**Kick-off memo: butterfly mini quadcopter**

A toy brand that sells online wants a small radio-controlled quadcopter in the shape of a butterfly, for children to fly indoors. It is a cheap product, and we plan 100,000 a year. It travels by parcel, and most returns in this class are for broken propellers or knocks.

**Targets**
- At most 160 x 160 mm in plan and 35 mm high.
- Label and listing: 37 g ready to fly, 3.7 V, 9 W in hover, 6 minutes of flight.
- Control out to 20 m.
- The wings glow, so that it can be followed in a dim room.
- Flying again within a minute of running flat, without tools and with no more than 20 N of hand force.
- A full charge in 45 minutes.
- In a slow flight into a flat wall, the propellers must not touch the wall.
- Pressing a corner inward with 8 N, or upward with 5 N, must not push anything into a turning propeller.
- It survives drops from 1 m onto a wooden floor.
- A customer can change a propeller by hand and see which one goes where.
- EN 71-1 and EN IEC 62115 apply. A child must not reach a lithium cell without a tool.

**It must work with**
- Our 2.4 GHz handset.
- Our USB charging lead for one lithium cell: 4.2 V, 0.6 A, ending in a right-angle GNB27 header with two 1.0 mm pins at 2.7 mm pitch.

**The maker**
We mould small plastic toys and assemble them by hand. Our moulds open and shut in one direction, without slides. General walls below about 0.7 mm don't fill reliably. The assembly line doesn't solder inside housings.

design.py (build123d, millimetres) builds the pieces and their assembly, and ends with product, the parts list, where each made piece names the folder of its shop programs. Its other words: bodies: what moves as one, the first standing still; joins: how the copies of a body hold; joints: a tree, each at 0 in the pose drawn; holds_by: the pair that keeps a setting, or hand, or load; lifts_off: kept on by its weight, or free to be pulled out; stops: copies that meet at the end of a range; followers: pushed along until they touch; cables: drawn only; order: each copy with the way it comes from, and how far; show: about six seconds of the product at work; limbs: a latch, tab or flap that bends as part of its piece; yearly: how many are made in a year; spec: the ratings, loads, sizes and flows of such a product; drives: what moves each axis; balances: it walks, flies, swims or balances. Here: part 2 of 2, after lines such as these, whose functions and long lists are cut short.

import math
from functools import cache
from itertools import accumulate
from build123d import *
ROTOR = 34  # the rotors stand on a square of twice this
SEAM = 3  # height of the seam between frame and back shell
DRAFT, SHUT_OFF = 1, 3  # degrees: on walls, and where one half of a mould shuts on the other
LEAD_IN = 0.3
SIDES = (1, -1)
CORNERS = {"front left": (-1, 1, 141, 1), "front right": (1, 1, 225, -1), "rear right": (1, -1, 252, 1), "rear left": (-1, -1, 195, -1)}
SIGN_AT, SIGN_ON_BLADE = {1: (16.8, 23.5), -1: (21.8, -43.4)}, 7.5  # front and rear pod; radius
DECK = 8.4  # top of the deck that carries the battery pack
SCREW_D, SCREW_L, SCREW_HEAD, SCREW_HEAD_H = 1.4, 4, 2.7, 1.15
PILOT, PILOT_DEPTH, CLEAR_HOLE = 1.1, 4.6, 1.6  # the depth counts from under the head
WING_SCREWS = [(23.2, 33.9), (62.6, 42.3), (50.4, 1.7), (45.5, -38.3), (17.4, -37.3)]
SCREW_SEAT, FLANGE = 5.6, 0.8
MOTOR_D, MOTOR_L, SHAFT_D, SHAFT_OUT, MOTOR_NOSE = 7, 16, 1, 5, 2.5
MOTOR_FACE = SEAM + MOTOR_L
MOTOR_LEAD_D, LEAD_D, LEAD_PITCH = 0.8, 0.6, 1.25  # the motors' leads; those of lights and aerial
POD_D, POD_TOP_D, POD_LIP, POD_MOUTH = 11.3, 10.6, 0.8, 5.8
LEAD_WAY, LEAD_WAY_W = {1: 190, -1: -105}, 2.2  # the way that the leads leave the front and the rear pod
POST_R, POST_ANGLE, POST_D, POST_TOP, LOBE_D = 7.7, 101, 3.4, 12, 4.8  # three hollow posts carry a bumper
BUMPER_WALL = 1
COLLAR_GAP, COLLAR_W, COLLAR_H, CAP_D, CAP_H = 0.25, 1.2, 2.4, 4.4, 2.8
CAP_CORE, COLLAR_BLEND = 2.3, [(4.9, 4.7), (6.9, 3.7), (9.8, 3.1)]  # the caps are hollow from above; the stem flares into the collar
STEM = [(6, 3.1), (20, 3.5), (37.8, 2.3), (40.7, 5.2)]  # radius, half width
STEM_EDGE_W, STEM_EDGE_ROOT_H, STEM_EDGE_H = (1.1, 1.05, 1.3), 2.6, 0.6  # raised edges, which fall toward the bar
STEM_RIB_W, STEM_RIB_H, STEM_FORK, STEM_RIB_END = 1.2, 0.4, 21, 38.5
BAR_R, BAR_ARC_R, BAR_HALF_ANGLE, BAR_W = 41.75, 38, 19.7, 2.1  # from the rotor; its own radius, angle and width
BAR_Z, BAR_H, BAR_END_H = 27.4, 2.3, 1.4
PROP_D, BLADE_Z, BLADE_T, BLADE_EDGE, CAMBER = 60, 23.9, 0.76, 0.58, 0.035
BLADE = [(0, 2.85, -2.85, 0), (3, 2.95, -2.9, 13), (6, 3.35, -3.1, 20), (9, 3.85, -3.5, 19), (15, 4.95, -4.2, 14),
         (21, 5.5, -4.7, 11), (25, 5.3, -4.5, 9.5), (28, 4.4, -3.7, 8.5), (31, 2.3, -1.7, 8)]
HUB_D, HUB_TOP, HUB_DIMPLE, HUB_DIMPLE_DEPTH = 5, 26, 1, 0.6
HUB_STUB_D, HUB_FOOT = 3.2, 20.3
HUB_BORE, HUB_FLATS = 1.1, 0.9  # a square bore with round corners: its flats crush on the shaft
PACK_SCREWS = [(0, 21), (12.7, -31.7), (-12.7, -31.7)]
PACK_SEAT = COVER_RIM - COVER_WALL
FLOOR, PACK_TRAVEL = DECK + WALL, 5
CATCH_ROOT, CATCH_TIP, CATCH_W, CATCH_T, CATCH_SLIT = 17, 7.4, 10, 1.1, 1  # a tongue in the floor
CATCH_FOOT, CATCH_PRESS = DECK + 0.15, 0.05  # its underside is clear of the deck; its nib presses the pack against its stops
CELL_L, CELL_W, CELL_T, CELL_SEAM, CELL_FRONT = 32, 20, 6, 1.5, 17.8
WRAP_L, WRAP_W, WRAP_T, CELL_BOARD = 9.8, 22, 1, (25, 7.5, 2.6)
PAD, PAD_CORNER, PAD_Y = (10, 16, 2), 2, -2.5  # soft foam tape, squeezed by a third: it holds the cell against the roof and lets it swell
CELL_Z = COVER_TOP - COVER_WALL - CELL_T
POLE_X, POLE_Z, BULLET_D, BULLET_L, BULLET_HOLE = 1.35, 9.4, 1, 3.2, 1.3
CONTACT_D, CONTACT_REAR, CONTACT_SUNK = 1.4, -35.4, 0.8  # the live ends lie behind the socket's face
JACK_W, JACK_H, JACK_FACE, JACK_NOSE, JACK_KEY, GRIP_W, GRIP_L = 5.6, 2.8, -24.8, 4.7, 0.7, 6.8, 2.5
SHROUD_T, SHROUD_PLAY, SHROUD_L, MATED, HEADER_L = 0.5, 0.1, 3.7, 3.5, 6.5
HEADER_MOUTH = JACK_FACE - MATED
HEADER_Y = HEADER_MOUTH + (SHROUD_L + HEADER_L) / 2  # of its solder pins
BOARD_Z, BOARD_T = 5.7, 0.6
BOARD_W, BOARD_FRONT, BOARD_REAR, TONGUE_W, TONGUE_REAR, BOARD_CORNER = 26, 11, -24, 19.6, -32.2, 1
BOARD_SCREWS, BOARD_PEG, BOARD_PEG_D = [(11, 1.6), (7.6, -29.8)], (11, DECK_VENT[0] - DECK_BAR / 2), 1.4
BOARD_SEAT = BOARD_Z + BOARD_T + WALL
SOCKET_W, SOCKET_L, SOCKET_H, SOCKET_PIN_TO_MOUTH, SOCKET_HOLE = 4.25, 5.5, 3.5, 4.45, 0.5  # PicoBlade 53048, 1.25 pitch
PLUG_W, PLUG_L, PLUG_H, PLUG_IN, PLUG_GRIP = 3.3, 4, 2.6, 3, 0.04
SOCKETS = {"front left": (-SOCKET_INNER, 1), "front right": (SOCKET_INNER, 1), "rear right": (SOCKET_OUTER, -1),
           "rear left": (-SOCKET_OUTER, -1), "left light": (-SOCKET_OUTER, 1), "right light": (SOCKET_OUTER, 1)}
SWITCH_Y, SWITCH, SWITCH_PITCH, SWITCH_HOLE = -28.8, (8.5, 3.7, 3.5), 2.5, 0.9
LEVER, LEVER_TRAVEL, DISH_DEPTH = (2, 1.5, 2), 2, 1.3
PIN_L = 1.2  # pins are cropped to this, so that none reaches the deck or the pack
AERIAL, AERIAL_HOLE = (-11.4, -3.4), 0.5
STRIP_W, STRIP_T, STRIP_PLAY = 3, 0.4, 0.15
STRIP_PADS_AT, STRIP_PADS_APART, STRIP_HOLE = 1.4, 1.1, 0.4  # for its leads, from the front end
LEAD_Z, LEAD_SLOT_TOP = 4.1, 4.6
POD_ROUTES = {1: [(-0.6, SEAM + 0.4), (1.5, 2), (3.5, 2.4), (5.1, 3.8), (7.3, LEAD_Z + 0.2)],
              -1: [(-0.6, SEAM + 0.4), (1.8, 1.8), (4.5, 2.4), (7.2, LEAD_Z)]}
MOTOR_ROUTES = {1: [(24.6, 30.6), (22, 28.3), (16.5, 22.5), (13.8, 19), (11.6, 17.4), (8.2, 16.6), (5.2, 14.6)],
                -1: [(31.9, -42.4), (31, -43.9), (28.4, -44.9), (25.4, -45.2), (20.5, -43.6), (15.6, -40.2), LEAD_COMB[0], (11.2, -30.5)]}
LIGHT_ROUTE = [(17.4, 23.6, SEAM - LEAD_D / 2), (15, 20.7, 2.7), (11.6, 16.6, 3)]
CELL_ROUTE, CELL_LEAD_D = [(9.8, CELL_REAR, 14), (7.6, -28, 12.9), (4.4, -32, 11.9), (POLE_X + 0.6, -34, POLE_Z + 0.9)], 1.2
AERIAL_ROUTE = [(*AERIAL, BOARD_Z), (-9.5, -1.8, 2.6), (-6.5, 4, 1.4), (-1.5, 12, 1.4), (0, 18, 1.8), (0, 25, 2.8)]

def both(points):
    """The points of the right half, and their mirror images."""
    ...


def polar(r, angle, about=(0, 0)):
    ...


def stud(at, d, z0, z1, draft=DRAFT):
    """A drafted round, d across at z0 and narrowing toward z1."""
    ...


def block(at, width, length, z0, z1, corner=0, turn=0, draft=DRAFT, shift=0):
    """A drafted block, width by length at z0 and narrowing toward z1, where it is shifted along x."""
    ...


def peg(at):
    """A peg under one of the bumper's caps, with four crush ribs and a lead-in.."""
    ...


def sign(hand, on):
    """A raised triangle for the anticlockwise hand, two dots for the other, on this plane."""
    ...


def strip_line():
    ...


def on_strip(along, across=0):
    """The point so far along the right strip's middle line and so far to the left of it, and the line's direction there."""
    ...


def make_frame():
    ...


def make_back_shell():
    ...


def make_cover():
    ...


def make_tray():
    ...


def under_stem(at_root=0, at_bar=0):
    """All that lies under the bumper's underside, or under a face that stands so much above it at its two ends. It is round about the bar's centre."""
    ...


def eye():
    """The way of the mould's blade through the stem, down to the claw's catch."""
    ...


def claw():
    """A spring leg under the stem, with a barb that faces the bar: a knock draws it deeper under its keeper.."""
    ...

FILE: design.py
@cache
def make_bumper():
    """The bumper lies along +x from its rotor's axis."""
    low, collar_r, bar_centre = POST_TOP - 1, POD_D / 2 + COLLAR_GAP - 0.15, BAR_R - BAR_ARC_R
    caps = [polar(POST_R, angle) for angle in (-POST_ANGLE, 0, POST_ANGLE)]
    with BuildSketch(Plane.XY.offset(low)) as plan:
        with BuildLine():
            right = [(r, -w) for r, w in STEM]
            flank = ThreePointArc(*right[:3])
            TangentArc(*right[2:], tangent=flank % 1)  # the stem flares into the bar
            Polyline(right[-1], (BAR_R, 0), STEM[-1])
            flank = ThreePointArc(*STEM[:3])
            TangentArc(*STEM[2:], tangent=flank % 1)
            Line(STEM[0], right[0])
        make_face()
    with BuildSketch(Plane.XY.offset(low)) as channel:
        with BuildLine():
            left = [(r, w - edge) for (r, w), edge in zip(STEM, STEM_EDGE_W)]
            ends = [ThreePointArc(*[(r, s * w) for r, w in left]) for s in SIDES]
            Polyline(ends[0] @ 1, (BAR_R, left[-1][1]), (BAR_R, -left[-1][1]), ends[1] @ 1)
            Line(ends[0] @ 0, ends[1] @ 0)
        make_face()
    with BuildSketch(Plane.XY.offset(low)) as fork:
        root, half = POST_R - 0.5, STEM_RIB_W / 2
        arm = [(root, STEM[0][1] - 0.3), (STEM_FORK, half), (STEM_RIB_END, half)]
        Polygon(*[(x, -y) for x, y in arm], *arm[::-1], (root, STEM[0][1] - 1.5), (STEM_FORK - 5, 0.25), (STEM_FORK - 5, -0.25), (root, 1.5 - STEM[0][1]), align=None)
    with BuildSketch(Plane.XY.offset(low)) as blends:
        with BuildLine():
            start, _, end = COLLAR_BLEND
            Polyline(start, (start[0] - 0.4, start[1] - 0.4), (STEM[0][0] - 0.5, 2.5), (end[0], 2.5), end)
            ThreePointArc(*COLLAR_BLEND[::-1])
        make_face()
        mirror(about=Plane.XZ)
    with BuildPart() as stem:
        extrude(plan.sketch, BAR_Z, dir=(0, 0, 1), taper=0.5)
        add(under_stem(BUMPER_WALL, BUMPER_WALL), mode=Mode.INTERSECT)
    with BuildPart() as rib:
        extrude(fork.sketch, BAR_Z, dir=(0, 0, 1), taper=0.5)
        add(under_stem(BUMPER_WALL + STEM_RIB_H, BUMPER_WALL + STEM_RIB_H), mode=Mode.INTERSECT)
    with BuildPart() as edges:
        extrude(plan.sketch, BAR_Z, dir=(0, 0, 1), taper=0.5)
        extrude(channel.sketch, BAR_Z, dir=(0, 0, 1), taper=-0.5, mode=Mode.SUBTRACT)
        add(under_stem(BUMPER_WALL + STEM_EDGE_ROOT_H, BUMPER_WALL + STEM_EDGE_H), mode=Mode.INTERSECT)
    with BuildPart() as collar:
        with BuildSketch(Plane.XZ.rotated((0, 0, -POST_ANGLE))):
            with Locations((collar_r + COLLAR_W / 2, low)):
                Trapezoid(COLLAR_W, COLLAR_H + 1, 90 - DRAFT, align=(Align.CENTER, Align.MIN))
        revolve(axis=Axis.Z, revolution_arc=2 * POST_ANGLE)
        extrude(blends.sketch, COLLAR_H + 1, dir=(0, 0, 1), taper=DRAFT)
    with BuildPart() as bar:
        for k in range(-3, 4):
            angle, height = BAR_HALF_ANGLE * k / 3, BAR_H - (BAR_H - BAR_END_H) * (k / 3) ** 2
            with BuildSketch(Plane((*polar(BAR_ARC_R, angle, (bar_centre, 0)), BAR_Z), x_dir=polar(1, angle), z_dir=polar(1, angle - 90))) as section:
                Trapezoid(BAR_W, height, 87, align=(Align.CENTER, Align.MIN))
                fillet(section.vertices().group_by(Axis.Y)[-1], 0.8)
        loft()
    with BuildPart() as bumper:
        add([stem.part, rib.part, edges.part, collar.part])
        for at in caps:
            cap = stud(at, CAP_D, low, POST_TOP + CAP_H)
            add(cap.fillet(0.7, [cap.edges().sort_by(Axis.Z)[-1]]))
        add([stud(at, CAP_CORE, POST_TOP + CAP_H + 0.1, POST_TOP + BUMPER_WALL + 0.2, 3) for at in caps], mode=Mode.SUBTRACT)
        add([stud((0, 0), 2 * collar_r + 0.3, POST_TOP + 2 * CAP_H, low - 1), under_stem()], mode=Mode.SUBTRACT)
        add([bar.part, claw(), *map(peg, caps)])
        add(eye(), mode=Mode.SUBTRACT)
    return bumper.part


def blade_stations():
    """Even steps from tip to tip: x, the blade's two edges, and the height of its middle line at any y."""
    rows = [(-r, -trail, -lead, -angle) for r, lead, trail, angle in BLADE[:0:-1]] + BLADE
    radii = [row[0] for row in rows]
    curve = Edge.make_spline([Vector(row[1:]) for row in rows], parameters=radii)
    for k in range(-15, 16):
        x = k * radii[-1] / 15
        high, low, angle = Vector(curve.geom_adaptor().Value(x - radii[0] + curve.geom_adaptor().FirstParameter()).Coord())

        def middle(y, high=high, low=low, angle=angle):
            across = (2 * y - high - low) / (high - low)
            return BLADE_Z + (y - (high + low) / 2) * math.tan(math.radians(angle)) + CAMBER * (high - low) * (1 - across**2)

        yield x, low, high, middle


@cache
def propeller_skin(hand):
    """The anticlockwise propeller without its bore, with the sign of this hand: two twisted, cambered blades on a hub."""
    with BuildPart() as prop:
        sections = []
        for x, low, high, middle in blade_stations():
            stretch = math.hypot(1, (middle(high) - middle(low)) / (high - low))
            spots = [(low + (high - low) * k / 6, stretch * (BLADE_T - (BLADE_T - BLADE_EDGE) * (k / 3 - 1) ** 4) / 2) for k in range(7)]
            back, face = ([Vector(x, y, middle(y) + s * t) for y, t in spots] for s in SIDES)
            sections.append(Wire([Edge.make_spline(back, parameters=list(range(7))), Edge.make_line(back[-1], face[-1]), Edge.make_spline(face[::-1], parameters=list(range(7))), Edge.make_line(face[0], back[0])]))
        add(Solid.make_loft(sections))
        Cylinder(PROP_D / 2, 4 * HUB_TOP, mode=Mode.INTERSECT)
        x, low, high, middle = min(blade_stations(), key=lambda station: abs(station[0] - SIGN_ON_BLADE))
        y = (low + high) / 2
        add(sign(hand, Plane((x, y, middle(y)), x_dir=(0, high - low, middle(high) - middle(low)), z_dir=(0, middle(low) - middle(high), high - low)).offset(BLADE_T / 2)))
        with BuildSketch(Plane.XZ) as hub:
            r, stub = HUB_D / 2, HUB_STUB_D / 2
            Polygon((0, HUB_FOOT), (stub - 0.05, HUB_FOOT), (stub, BLADE_Z - 1.4), (r, BLADE_Z - 1), (r, BLADE_Z + 1), (r - 0.05, HUB_TOP), (0, HUB_TOP), align=None)
            fillet(hub.vertices().sort_by_distance((r, HUB_TOP))[0], 0.5)
        revolve(axis=Axis.Z)
        add(stud((0, 0), HUB_DIMPLE, HUB_TOP, HUB_TOP - HUB_DIMPLE_DEPTH, 5), mode=Mode.SUBTRACT)
    return prop.part


def propeller_bore():
    """A press fit with a lead-in. Its floor stops on the shaft's end, and keeps the hub off the motor's bush.."""
    with BuildPart() as bore:
        with BuildSketch(Plane.XY.offset(HUB_FOOT)):
            Circle(HUB_BORE / 2)
            Rectangle(HUB_FLATS, HUB_FLATS, mode=Mode.INTERSECT)
        extrude(amount=MOTOR_FACE + SHAFT_OUT - HUB_FOOT)
        add(stud((0, 0), HUB_BORE + 2 * LEAD_IN, HUB_FOOT - 0.1, HUB_FOOT + 0.7, 30))
    return bore.part


@cache
def make_propeller_a():
    with BuildPart() as prop:
        add(propeller_skin(1))
        add(propeller_bore(), mode=Mode.SUBTRACT)
    return prop.part


@cache
def make_propeller_b():
    with BuildPart() as prop:
        add(propeller_skin(-1))
        add(propeller_bore(), mode=Mode.SUBTRACT)
        mirror(about=Plane.XZ, mode=Mode.REPLACE)
    return prop.part


def socket_row(way):
    """y of the pins of a socket whose mouth faces this way."""
    return (BOARD_FRONT if way > 0 else BOARD_REAR) - way * SOCKET_PIN_TO_MOUTH


def board_plan():
    with BuildSketch() as plan:
        with Locations((0, BOARD_FRONT)):
            Rectangle(BOARD_W, BOARD_FRONT - BOARD_REAR, align=(Align.CENTER, Align.MAX))
            Rectangle(TONGUE_W, BOARD_FRONT - TONGUE_REAR, align=(Align.CENTER, Align.MAX))
        fillet(plan.vertices(), BOARD_CORNER)
    return plan.sketch


def make_flight_board():
    """Bare board, parts on top."""
    with BuildPart() as board:
        extrude(board_plan(), BOARD_T)
        with Locations(*both([*BOARD_SCREWS, BOARD_PEG])):
            Hole(CLEAR_HOLE / 2)
        with Locations(*both([(POLE_X, HEADER_Y)])):
            Hole(BULLET_HOLE / 2)
        with Locations(*[(k * SWITCH_PITCH, SWITCH_Y) for k in (-1, 0, 1)]):
            Hole(SWITCH_HOLE / 2)
        with Locations(*[(x + s * LEAD_PITCH / 2, socket_row(way)) for x, way in SOCKETS.values() for s in SIDES]):
            Hole(SOCKET_HOLE / 2)
        with Locations((-AERIAL[0], AERIAL[1])):
            Hole(AERIAL_HOLE / 2)
    return board.part


def make_left_strip():
    """Bare board, LEDs on top. Turned over, this outline lies in the left wing."""
    line = strip_line()
    spots = [(line @ (k / 90), (line % (k / 90)).cross(Vector(0, 0, STRIP_W / 2))) for k in range(91)]
    with BuildPart() as strip:
        with BuildSketch():
            with BuildLine():
                edges = [Spline([p + across * s for p, across in spots]) for s in SIDES]
                for t in (0, 1):
                    Line(edges[0] @ t, edges[1] @ t)
            make_face()
        extrude(amount=STRIP_T, dir=(0, 0, 1))
        with Locations(*[on_strip(STRIP_PADS_AT, s * STRIP_PADS_APART / 2)[0] for s in SIDES]):
            Hole(STRIP_HOLE / 2)
    return strip.part


def make_right_strip():
    with BuildPart() as strip:
        add(make_left_strip())
        mirror(about=Plane.YZ, mode=Mode.REPLACE)
    return strip.part


def jack_section(y, more=0):
    """The socket's nose across y, about the poles' middle; its two upper corners are cut off as a key."""
    with BuildSketch(Plane.XZ.offset(-y)) as section:
        Rectangle(JACK_W + 2 * more, JACK_H + 2 * more)
        chamfer(section.vertices().group_by(Axis.Y)[-1], JACK_KEY)
    return section.sketch


def make_pack_socket():
    """The housing of the pack's connector. Its face is at the origin and looks along +y."""
    with BuildPart() as housing:
        extrude(jack_section(0), JACK_NOSE, dir=(0, -1, 0))
        chamfer(housing.edges().group_by(Axis.Y)[-1], LEAD_IN)
        with Locations((0, -JACK_NOSE, 0)):
            Box(GRIP_W, GRIP_L, JACK_H, align=(Align.CENTER, Align.MAX, Align.CENTER))
        for y, d in ((0, BULLET_D + 0.1), (-CONTACT_SUNK, CONTACT_D)):
            with BuildSketch(Plane.XZ.offset(-y)):
                with GridLocations(2 * POLE_X, 0, 2, 1):
                    Circle(d / 2)
            extrude(amount=JACK_NOSE + GRIP_L, mode=Mode.SUBTRACT)
    return housing.part


def make_contact():
    """One pole of that connector: a sleeve for the pin, and a solder cup behind the housing. It lies along -y from its mouth."""
    length = JACK_FACE - CONTACT_SUNK - CONTACT_REAR
    with BuildPart() as contact:
        with BuildSketch(Plane.XZ):
            Circle(CONTACT_D / 2)
        extrude(amount=length)
        for y, d, depth in ((0, BULLET_D, BULLET_L), (length - 2.5, 0.9, 2.5)):
            with BuildSketch(Plane.XZ.offset(y)):
                Circle(d / 2)
            extrude(amount=depth, mode=Mode.SUBTRACT)
    return contact.part


def make_battery_header():
    """The right-angle half of that connector. The origin is the middle of its mouth, which looks along -y."""
    more, foot = SHROUD_PLAY + SHROUD_T, POLE_Z - BOARD_Z - BOARD_T
    with BuildPart() as header:
        extrude(jack_section(0, more), HEADER_L, dir=(0, 1, 0))
        with Locations((0, SHROUD_L, 0)):
            Box(JACK_W + 2 * more, HEADER_L - SHROUD_L, foot, align=(Align.CENTER, Align.MIN, Align.MAX))
        extrude(jack_section(0, SHROUD_PLAY), SHROUD_L, dir=(0, 1, 0), mode=Mode.SUBTRACT)
        with BuildSketch(Plane.XZ.offset(-SHROUD_L)):
            with GridLocations(2 * POLE_X, 0, 2, 1):
                Circle(BULLET_D / 2)
        extrude(amount=BULLET_L)
        chamfer([e for e in header.edges().filter_by(GeomType.CIRCLE) if e.center().Y < SHROUD_L - 1], 0.2)
        with Locations(*both([(POLE_X, HEADER_Y - HEADER_MOUTH, -foot)])):
            Cylinder(BULLET_D / 2, BOARD_T + 0.8, align=(Align.CENTER, Align.CENTER, Align.MAX))
    return header.part


def make_pad():
    with BuildPart() as pad:
        with BuildSketch():
            RectangleRounded(PAD[0], PAD[1], PAD_CORNER)
        extrude(amount=PAD[2])
    return pad.part


def make_cell():
    """The pouch lies along -y from its front end."""
    with BuildPart() as cell:
        Box(CELL_W, CELL_L, CELL_T, align=(Align.CENTER, Align.MAX, Align.MIN))
        fillet(cell.edges().filter_by(Axis.Y), 1.4)
        fillet(cell.faces().sort_by(Axis.Y)[-1].edges(), 0.7)
        with Locations((0, -0.8, CELL_T / 2)):
            Box(CELL_W + 2 * CELL_SEAM, CELL_L - 0.8, 0.4, align=(Align.CENTER, Align.MAX, Align.CENTER))  # sealed side seams
    return cell.part


def make_cell_board():
    """The cell's tabs and protection board, under polyimide tape."""
    with BuildPart() as board:
        with Locations((0, -CELL_L, CELL_T - WRAP_T)):
            Box(*CELL_BOARD, align=(Align.CENTER, Align.MAX, Align.MAX))
        fillet(board.edges().filter_by(Axis.Y), 0.8)
    return board.part


def make_cell_wrap():
    """Black foam tape over the protection board and round its end."""
    with BuildPart() as wrap:
        with Locations((0, -CELL_L, CELL_T)):
            Box(WRAP_W, WRAP_L, WRAP_T + CELL_BOARD[2], align=(Align.CENTER, Align.MAX, Align.MAX))
        fillet(wrap.edges().filter_by(Axis.X).group_by(Axis.Y)[0], 1.2)
        with Locations((0, -CELL_L, CELL_T - WRAP_T)):
            Box(*CELL_BOARD, align=(Align.CENTER, Align.MAX, Align.MAX), mode=Mode.SUBTRACT)
    return wrap.part


def make_motor_can():
    with BuildPart() as can:
        Cylinder(MOTOR_D / 2, MOTOR_L, align=(Align.CENTER, Align.CENTER, Align.MAX))
        fillet(can.edges().group_by(Axis.Z)[-1], 0.4)
        with Locations((0, 0, 0.2)):
            Cylinder(MOTOR_NOSE / 2, 0.6)  # front bush
        with Locations((0, 0, -MOTOR_L)):
            Cylinder(MOTOR_D / 2 - 0.5, 0.8, mode=Mode.SUBTRACT)  # the brush cap lies inside the rim
        with PolarLocations(MOTOR_D * 0.3, 3, 90):
            Hole(0.35, 0.6)
        with Locations((0, 0, 0.5)):
            Hole(SHAFT_D / 2 + 0.03, MOTOR_L - 1.5)
    return can.part


def make_motor_shaft():
    with BuildPart() as shaft:
        with Locations((0, 0, SHAFT_OUT)):
            Cylinder(SHAFT_D / 2, SHAFT_OUT + MOTOR_L - 3, align=(Align.CENTER, Align.CENTER, Align.MAX))
        chamfer(shaft.edges().group_by(Axis.Z)[-1], 0.1)
    return shaft.part


def make_socket():
    """Right-angle header on z = 0, its pins at the origin and its mouth toward +y."""
    with BuildPart() as socket:
        with Locations((0, SOCKET_PIN_TO_MOUTH, 0)):
            Box(SOCKET_W, SOCKET_L, SOCKET_H, align=(Align.CENTER, Align.MAX, Align.MIN))
        with Locations((0, SOCKET_PIN_TO_MOUTH, SOCKET_H / 2)):
            Box(PLUG_W, PLUG_IN, PLUG_H, align=(Align.CENTER, Align.MAX, Align.CENTER), mode=Mode.SUBTRACT)
            Box(1.2, PLUG_IN, SOCKET_H, align=(Align.CENTER, Align.MAX, Align.MIN), mode=Mode.SUBTRACT)  # keyway
        with GridLocations(LEAD_PITCH, 0, 2, 1):
            Box(0.3, 0.3, PIN_L, align=(Align.CENTER, Align.CENTER, Align.MAX))
    return socket.part


def make_plug():
    """Crimp housing, drawn where it sits in its socket."""
    with BuildPart() as plug:
        with Locations((0, SOCKET_PIN_TO_MOUTH - PLUG_IN, SOCKET_H / 2)):
            Box(PLUG_W + PLUG_GRIP, PLUG_L, PLUG_H, align=(Align.CENTER, Align.MIN, Align.CENTER))
            Box(1, PLUG_L, SOCKET_H / 2, align=(Align.CENTER, Align.MIN, Align.MIN))  # key
        with Locations((0, SOCKET_PIN_TO_MOUTH + PLUG_L - PLUG_IN, SOCKET_H / 2)):
            Box(SOCKET_W, 0.6, PLUG_H, align=(Align.CENTER, Align.MAX, Align.CENTER))  # finger grip
    return plug.part


def make_switch_body():
    length, width, height = SWITCH
    with BuildPart() as body:
        Box(length - 0.4, width - 0.4, height, align=(Align.CENTER, Align.CENTER, Align.MIN))
        with Locations((0, 0, height)):
            Box(length, width, height - 0.8, align=(Align.CENTER, Align.CENTER, Align.MAX))  # steel frame
            Box(LEVER[0] + LEVER_TRAVEL, LEVER[1] + 0.2, 2, mode=Mode.SUBTRACT)
        with GridLocations(SWITCH_PITCH, 0, 3, 1):
            Box(0.6, 0.4, PIN_L, align=(Align.CENTER, Align.CENTER, Align.MAX))
    return body.part


def make_switch_lever():
    with BuildPart() as lever:
        with Locations((LEVER_TRAVEL / 2, 0, SWITCH[2] - 0.95)):
            Box(LEVER[0], LEVER[1], LEVER[2] + 0.95, align=(Align.CENTER, Align.CENTER, Align.MIN))
    return lever.part


def make_screw():
    with BuildPart() as screw:
        with BuildSketch(Plane.XZ) as half:
            r, head = SCREW_D / 2, SCREW_HEAD / 2
            Polygon((0, -SCREW_L), (0.15, -SCREW_L), (r, 1.1 - SCREW_L), (r, 0), (head, 0), (head, SCREW_HEAD_H), (0, SCREW_HEAD_H), align=None)
            fillet(half.vertices().sort_by_distance((head, SCREW_HEAD_H))[0], 0.55)
        revolve(axis=Axis.Z)
        add([block((0, 0), 1.6, 0.45, SCREW_HEAD_H, SCREW_HEAD_H - 0.7, turn=turn, draft=8) for turn in (0, 90)], mode=Mode.SUBTRACT)  # cross recess
    return screw.part


def rotor_place(corner, z=0, turn=0):
    sx, sy = CORNERS[corner][:2]
    return Location((sx * ROTOR, sy * ROTOR, z), (0, 0, turn))


def under_board(x, y, turn=0):
    """The place of a part that stands on the board's lower face."""
    return Location((x, y, BOARD_Z), (0, 180, turn))


def socket_place(name):
    x, way = SOCKETS[name]
    return under_board(x, socket_row(way), 90 - 90 * way)


def lead(points, first, last, colour, d=LEAD_D, on="frame"):
    """A wire through these points, which leaves and arrives in the given directions."""
    spots = [Vector(p) for p in points]
    ways = [Vector(first), *((b - a).normalized() + (c - b).normalized() for a, b, c in zip(spots, spots[1:], spots[2:])), Vector(last)]
    return {"d": d, "finish": f"{colour} pvc", "through": [[on, [round(v, 2) for v in p], [round(v, 3) for v in w.normalized()]] for p, w in zip(spots, ways)]}


def twin_lead(route, apart, first, socket, colours, d=LEAD_D):
    """Two wires side by side, along a route of the right wing or its mirror image, to the plug in a socket."""
    x, way = SOCKETS[socket]
    side = math.copysign(1, x)
    mouth = socket_row(way) + way * (SOCKET_PIN_TO_MOUTH + PLUG_L - PLUG_IN)
    spots = [Vector(side * px, py, pz) for px, py, pz in route] + [Vector(x, mouth, BOARD_Z - SOCKET_H / 2)]
    across = [(b - a).cross(Vector(0, 0, 1)).normalized() * apart / 2 for a, b in zip([spots[0], *spots], spots[1:])] + [Vector(-way * LEAD_PITCH / 2, 0, 0)]
    return [lead([p + w * s for p, w in zip(spots, across)], (side * first[0], *first[1:]), (0, -way, 0), colour, d) for s, colour in zip(SIDES, colours)]


def motor_leads(corner):
    _, end, _, hand = CORNERS[corner]
    at = (ROTOR, end * ROTOR)
    out = [(*polar(r, LEAD_WAY[end], at), z) for r, z in POD_ROUTES[end]]
    return twin_lead(out + [(*at, LEAD_Z) for at in MOTOR_ROUTES[end]], MOTOR_LEAD_D, (*polar(0.5, LEAD_WAY[end]), -1), corner, ("white", "black") if hand > 0 else ("red", "blue"), MOTOR_LEAD_D)


if __name__ == "__main__":
    can, shaft, screw, socket, plug, contact = make_motor_can(), make_motor_shaft(), make_screw(), make_socket(), make_plug(), make_contact()
    assembly = Compound(children=[
        Location() * make_frame(),  # Frame-1
        Location() * make_back_shell(),  # Back shell-1
        Location() * make_cover(),  # Battery cover-1
        Location() * make_tray(),  # Battery tray-1
        *[rotor_place(c, turn=math.degrees(math.atan2(sy, sx))) * make_bumper() for c, (sx, sy, _, _) in CORNERS.items()],  # Bumper
        *[rotor_place(c, turn=angle) * make_propeller_a() for c, (_, _, angle, hand) in CORNERS.items() if hand > 0],  # Propeller A
        *[rotor_place(c, turn=angle) * make_propeller_b() for c, (_, _, angle, hand) in CORNERS.items() if hand < 0],  # Propeller B
        *[rotor_place(c, MOTOR_FACE) * can for c in CORNERS],  # Motor can
        *[rotor_place(c, MOTOR_FACE) * shaft for c in CORNERS],  # Motor shaft
        Location((0, 0, BOARD_Z + BOARD_T), (0, 180, 0)) * make_flight_board(),  # Flight board-1
        *[socket_place(name) * socket for name in SOCKETS],  # Socket
        *[socket_place(name) * plug for name in SOCKETS],  # Plug
        under_board(0, SWITCH_Y) * make_switch_body(),  # Power switch body-1
        under_board(0, SWITCH_Y) * make_switch_lever(),  # Power switch lever-1
        Location((0, 0, SEAM + STRIP_T), (0, 180, 0)) * make_left_strip(),  # Left light strip-1
        Location((0, 0, SEAM + STRIP_T), (0, 180, 0)) * make_right_strip(),  # Right light strip-1
        Location((0, HEADER_MOUTH, POLE_Z)) * make_battery_header(),  # Battery header-1
        Location((0, JACK_FACE, POLE_Z)) * make_pack_socket(),  # Pack socket-1
        *[Location((s * POLE_X, JACK_FACE - CONTACT_SUNK, POLE_Z)) * contact for s in SIDES],  # Contact
        Location((0, PAD_Y, FLOOR)) * make_pad(),  # Cell pad-1
        Location((0, CELL_FRONT, CELL_Z)) * make_cell(),  # Cell-1
        Location((0, CELL_FRONT, CELL_Z)) * make_cell_board(),  # Cell protection-1
        Location((0, CELL_FRONT, CELL_Z)) * make_cell_wrap(),  # Cell wrap-1
        *[Location((x, y, SCREW_SEAT)) * screw for x, y in both(WING_SCREWS)],  # Wing screw
        *[Location((x, y, BOARD_SEAT)) * screw for x, y in both(BOARD_SCREWS)],  # Board screw
        *[Location((x, y, PACK_SEAT), (0, 180, 0)) * screw for x, y in PACK_SCREWS],  # Pack screw
    ])

GREEN = "#2fd43c plastic"  # translucent, so that the lights shine through
MOTOR = "coreless motor 7 x 16, shaft 1, 3.7 V, 46000 rpm"  # two of each direction, told apart by their leads
# The high-rate kind; its board must pass 7.5 A, and has no thermistor
CELL = "lithium polymer pouch cell, 3.7 V, 0.3 Ah, 25 C, pouch 32 x 20 x 6, with flat seams and protection board 42 x 25 x 6"
PACK_SOCKET = "GNB27 battery socket, 2 poles, 2.7 pitch, 9 A"
SLIDE_SWITCH = "miniature slide switch SS12D00G2, 0.5 A, pins cropped"
UP, DOWN = [0, 0, 1], [0, 0, -1]


def copies(piece, count):
    return [f"{piece}-{k + 1}" for k in range(count)]


CANS, SHAFTS = (dict(zip(CORNERS, copies(piece, 4))) for piece in ("Motor can", "Motor shaft"))
PROPELLERS = dict(zip(CORNERS, ("Propeller A-1", "Propeller B-1", "Propeller A-2", "Propeller B-2")))
BATTERY = ["Cell-1", "Cell protection-1", "Cell wrap-1"]
JACK = ["Pack socket-1", *copies("Contact", 2)]
CATCH_LIFT = 4.5  # degrees by which the tongue bends as its nib rides over the deck
product = {
    "name": "Butterfly mini quadcopter, a toy drone",
    "yearly": 100000,
    "pieces": {
        "Frame": {"folder": "frame", "material": "PP", "finish": GREEN},
        "Back shell": {"folder": "back_shell", "material": "PP", "finish": GREEN},
        "Battery cover": {"folder": "cover", "material": "ABS", "finish": "clear dark grey plastic"},
        "Battery tray": {"folder": "tray", "material": "PP", "finish": "clear dark grey plastic"},
        "Bumper": {"folder": "bumper", "material": "PC", "finish": "clear black plastic"},
        "Propeller A": {"folder": "propeller_a", "material": "PP", "finish": "#ecefec plastic"},
        "Propeller B": {"folder": "propeller_b", "material": "PP", "finish": "#ecefec plastic"},
        "Flight board": {"folder": "flight_board", "material": "FR4", "finish": "green"},
        "Left light strip": {"folder": "left_strip", "material": "FR4", "finish": "yellow"},
        "Right light strip": {"folder": "right_strip", "material": "FR4", "finish": "yellow"},
        "Cell pad": {"folder": "pad", "material": "foam", "finish": "black foam"},
        "Motor can": {"bought": MOTOR, "material": "steel, nickel plated", "finish": "nickel", "grams": 2.5},
        "Motor shaft": {"bought": MOTOR, "material": "stainless steel", "finish": "steel", "grams": 0.15},
        "Cell": {"bought": CELL, "material": "foil pouch, lithium polymer", "finish": "silver foil", "grams": 7},
        "Cell protection": {"bought": CELL, "material": "circuit board under polyimide tape", "finish": "yellow tape", "grams": 0.4},
        "Cell wrap": {"bought": CELL, "material": "foam tape", "finish": "black plastic", "grams": 0.1},
        "Battery header": {"bought": "GNB27 battery header, right angle, 2 poles, 2.7 pitch, 9 A", "material": "PA66", "finish": "black plastic", "grams": 0.25},
        "Pack socket": {"bought": PACK_SOCKET, "material": "PA66", "finish": "black plastic", "grams": 0.1},
        "Contact": {"bought": PACK_SOCKET, "material": "brass, gold plated", "finish": "gold", "grams": 0.09},
        # PicoBlade is listed at 1 A a pole, which covers hovering; the 2 A hold for two poles on AWG 28, as the motors have
        "Socket": {"bought": "PicoBlade header 53048-0210, 2 poles, 1.25 pitch, 2 A", "material": "PA66", "finish": "ivory plastic", "grams": 0.06},
        "Plug": {"bought": "PicoBlade plug 51021-0200, 2 poles, 1.25 pitch, 2 A", "material": "PA66", "finish": "white plastic", "grams": 0.03},
        "Power switch body": {"bought": SLIDE_SWITCH, "material": "zinc steel", "finish": "zinc steel", "grams": 0.24},
        "Power switch lever": {"bought": SLIDE_SWITCH, "material": "pom", "finish": "black plastic", "grams": 0.04},
        "Wing screw": {"bought": "TAPPING 1.4x4"},
        "Board screw": {"bought": "TAPPING 1.4x4"},
        "Pack screw": {"bought": "TAPPING 1.4x4"},
    },
    "bodies": {"frame": [], **{f"{c} rotor": [SHAFTS[c], PROPELLERS[c]] for c in CORNERS}, "switch lever": ["Power switch lever-1"],
               "battery pack": ["Battery tray-1", "Battery cover-1", "Cell pad-1", *BATTERY, *JACK, *copies("Pack screw", 3)]},
    "joins": [
        *[[CANS[c], "Frame-1", "press"] for c in CORNERS],
        *[[PROPELLERS[c], SHAFTS[c], "press"] for c in CORNERS],
        *[[bumper, "Frame-1", how] for bumper in copies("Bumper", 4) for how in ("press", "snap")],
        *[[part, "Flight board-1", "solder"] for part in [*copies("Socket", 6), "Battery header-1", "Power switch body-1"]],
        *[[plug, socket, "press"] for plug, socket in zip(copies("Plug", 6), copies("Socket", 6))],  # a friction lock that a hand undoes
        ["Cell pad-1", "Cell-1", "glue"],  # self-adhesive foam
        ["Cell protection-1", "Cell-1", "glue"],  # it comes taped to the pouch, and welded to its tabs
        ["Cell wrap-1", "Cell protection-1", "glue"],  # self-adhesive tape, put on by the cell's maker
        ["Battery cover-1", "Battery tray-1", "snap"],
    ],
    "joints": [
        *[{"name": f"{c} rotor", "type": "hinge", "on": "frame", "moves": f"{c} rotor", "at": [sx * ROTOR, sy * ROTOR, MOTOR_FACE], "axis": [0, 0, 1]}
          for c, (sx, sy, _, _) in CORNERS.items()],
        {"name": "power switch", "type": "slide", "on": "frame", "moves": "switch lever", "at": [0, SWITCH_Y, BOARD_Z - SWITCH[2]], "axis": [1, 0, 0],
         "range": [0, LEVER_TRAVEL], "holds_by": ["Power switch lever-1", "Power switch body-1"]},
        {"name": "battery pack", "type": "slide", "on": "frame", "moves": "battery pack", "at": [0, 0, DECK], "axis": [0, -1, 0],
         "range": [0, PACK_TRAVEL], "lifts_off": True, "holds_by": ["Battery tray-1", "Frame-1"]},
    ],
    "limbs": [{"name": "pack catch", "of": "Battery tray-1", "at": [0, CATCH_ROOT, CATCH_FOOT + CATCH_T / 2], "axis": [-1, 0, 0], "range": [0, CATCH_LIFT],
               "box": [[-(CATCH_W + CATCH_SLIT) / 2, CATCH_TIP - CATCH_SLIT / 2, DECK - 1], [(CATCH_W + CATCH_SLIT) / 2, CATCH_ROOT, FLOOR + 0.6]]}],
    "followers": [{"joint": "pack catch", "between": ["pack catch", "Frame-1"], "toward": -1}],
    "stops": [*[{"joint": "power switch", "at": at, "between": ["Power switch lever-1", "Power switch body-1"]} for at in (0, LEVER_TRAVEL)],
              *[{"joint": "battery pack", "at": at, "between": ["Battery tray-1", "Frame-1"]} for at in (0, PACK_TRAVEL)]],
    # Direct drive, 0.77 mN m an ampere, 1.1 A lasting. With this propeller it hovers at 14,300 rpm and 0.9 A,
    # and flat out on 3.7 V it reaches 19,500 rpm, 1.65 A and 21 g of thrust
    "drives": [{"joint": f"{c} rotor", "by": [CANS[c], SHAFTS[c]], "rated": 0.0008, "peak": 0.0012, "speed": 117000} for c in CORNERS],
    "balances": True,

    # Rails:
    #   VBAT  3.7 V from the cell, through its protection board, its two leads, the pack's socket and the header J1; 2.4 A in hover, 6.7 A flat out.
    #         It reaches only the main switch, the P-channel MOSFET Q6, whose gate the power switch SW1 pulls down (0.04 mA)
    #   VSW   VBAT behind Q6: motors, light strips and regulator. With SW1 off, or the pack drawn back, none of them has a supply
    #   +2V8  from the regulator U4, 40 mA: controller U1, gyro and accelerometer U2 (on the board, I2C), receiver U3 (on the board, SPI)
    # Loads:
    #   front left, front right, rear right and rear left motor: MOSFETs Q1 to Q4, sockets J2 to J5, a twin lead each, 1.65 A flat out
    #   left and right light strip: MOSFET Q5, sockets J6 and J7, a twin lead each, 60 mA
    #   aerial: a quarter wave of wire from pad J8 along the belly into the head
    # All current returns through a 10 milliohm shunt that U1 reads. It holds the sum to 6.7 A and each motor to 2 A on a full cell, and cuts
    # the motors within half a second when one draws its stall current (2.9 A), as it does at zero throttle and when the handset's signal is lost.
    # The controller is programmed on its test pads; its firmware is not part of this design
    # The pack is charged off the aircraft, by a USB lead for one cell (4.2 V, 0.6 A) that ends in the same right-angle GNB27 header
    # as the board has. It enters the tunnel from below, where a straight plug has no room.
    # That lead and the handset are separate goods
    # The motors are ordered with their plugs on leads of 60. The way takes 44 (front) and 50 (rear) with the crimp; the rest lies under the board
    "cables": [
        *[wire for c in CORNERS for wire in motor_leads(c)],
        *[wire for name in ("left light", "right light") for wire in twin_lead(LIGHT_ROUTE, STRIP_PADS_APART, (-0.65, -0.76, 0), name, ("red", "black"))],
        *[lead([(s * x, y, z) for x, y, z in CELL_ROUTE], (-0.4 * s, -1, -0.25), (-0.7 * s, -0.6, -0.5), colour, CELL_LEAD_D, "battery pack") for s, colour in zip(SIDES, ("black", "red"))],
        lead(AERIAL_ROUTE, (0, 0, -1), (0, 1, 0), "grey"),
    ],
    "order": [
        {"put": ["Frame-1"]},
        *[{"put": [CANS[c], SHAFTS[c]], "from": DOWN, "travel": 25} for c in CORNERS],
        {"group": "electronics", "steps": [
            {"put": ["Flight board-1"]},
            {"put": copies("Socket", 6), "from": DOWN, "travel": 5},
            {"put": ["Power switch body-1", "Power switch lever-1"], "from": DOWN, "travel": 5},
            {"put": ["Battery header-1"], "from": UP, "travel": 5}]},
        {"put": ["@electronics"], "from": DOWN, "travel": 15},
        *[{"put": [plug], "path": [[0, way * (PLUG_IN + 0.3), 0], [0, 0, -6]]} for plug, (_, way) in zip(copies("Plug", 4), SOCKETS.values())],  # their leads are pressed into the ribs' slots
        {"put": ["Left light strip-1", "Right light strip-1"], "from": DOWN, "travel": 5},
        {"put": copies("Plug", 6)[4:], "path": [[0, PLUG_IN + 0.3, 0], [0, 0, -6]]},
        {"put": ["Back shell-1"], "from": DOWN, "travel": 10},
        {"put": [*copies("Wing screw", 10), *copies("Board screw", 4)], "from": UP, "travel": 10},
        {"put": copies("Bumper", 4), "from": UP, "travel": 20},
        {"put": list(PROPELLERS.values()), "from": UP, "travel": 10},
        {"group": "battery", "steps": [{"put": BATTERY}, {"put": ["Cell pad-1"], "from": DOWN, "travel": 5}]},
        {"group": "pack", "steps": [  # the cell comes with the socket soldered to its leads
            {"put": ["Battery tray-1"]},
            {"put": JACK, "from": UP, "travel": 10},
            {"put": ["@battery"], "from": UP, "travel": 10},
            {"put": ["Battery cover-1"], "from": UP, "travel": 12},
            {"put": copies("Pack screw", 3), "from": DOWN, "travel": 10}]},
        {"put": ["@pack"], "path": [[0, -PACK_TRAVEL, 0], [0, 0, 4], [0, -70, 0]]},
    ],
    "show": [
        {"move": {"power switch": LEVER_TRAVEL}, "seconds": 0.4},
        {"light": True, "seconds": 0.5},
        {"move": {f"{c} rotor": hand * 360 for c, (_, _, _, hand) in CORNERS.items()}, "seconds": 1.5},
        {"move": {f"{c} rotor": hand * 3600 for c, (_, _, _, hand) in CORNERS.items()}, "seconds": 3.5, "steady": True},
    ],
    "spec": {"size": [150, 150, 30], "grams": 37, "volts": 3.7, "watts": 9, "run_hours": 0.1, "use": "toy"},
}
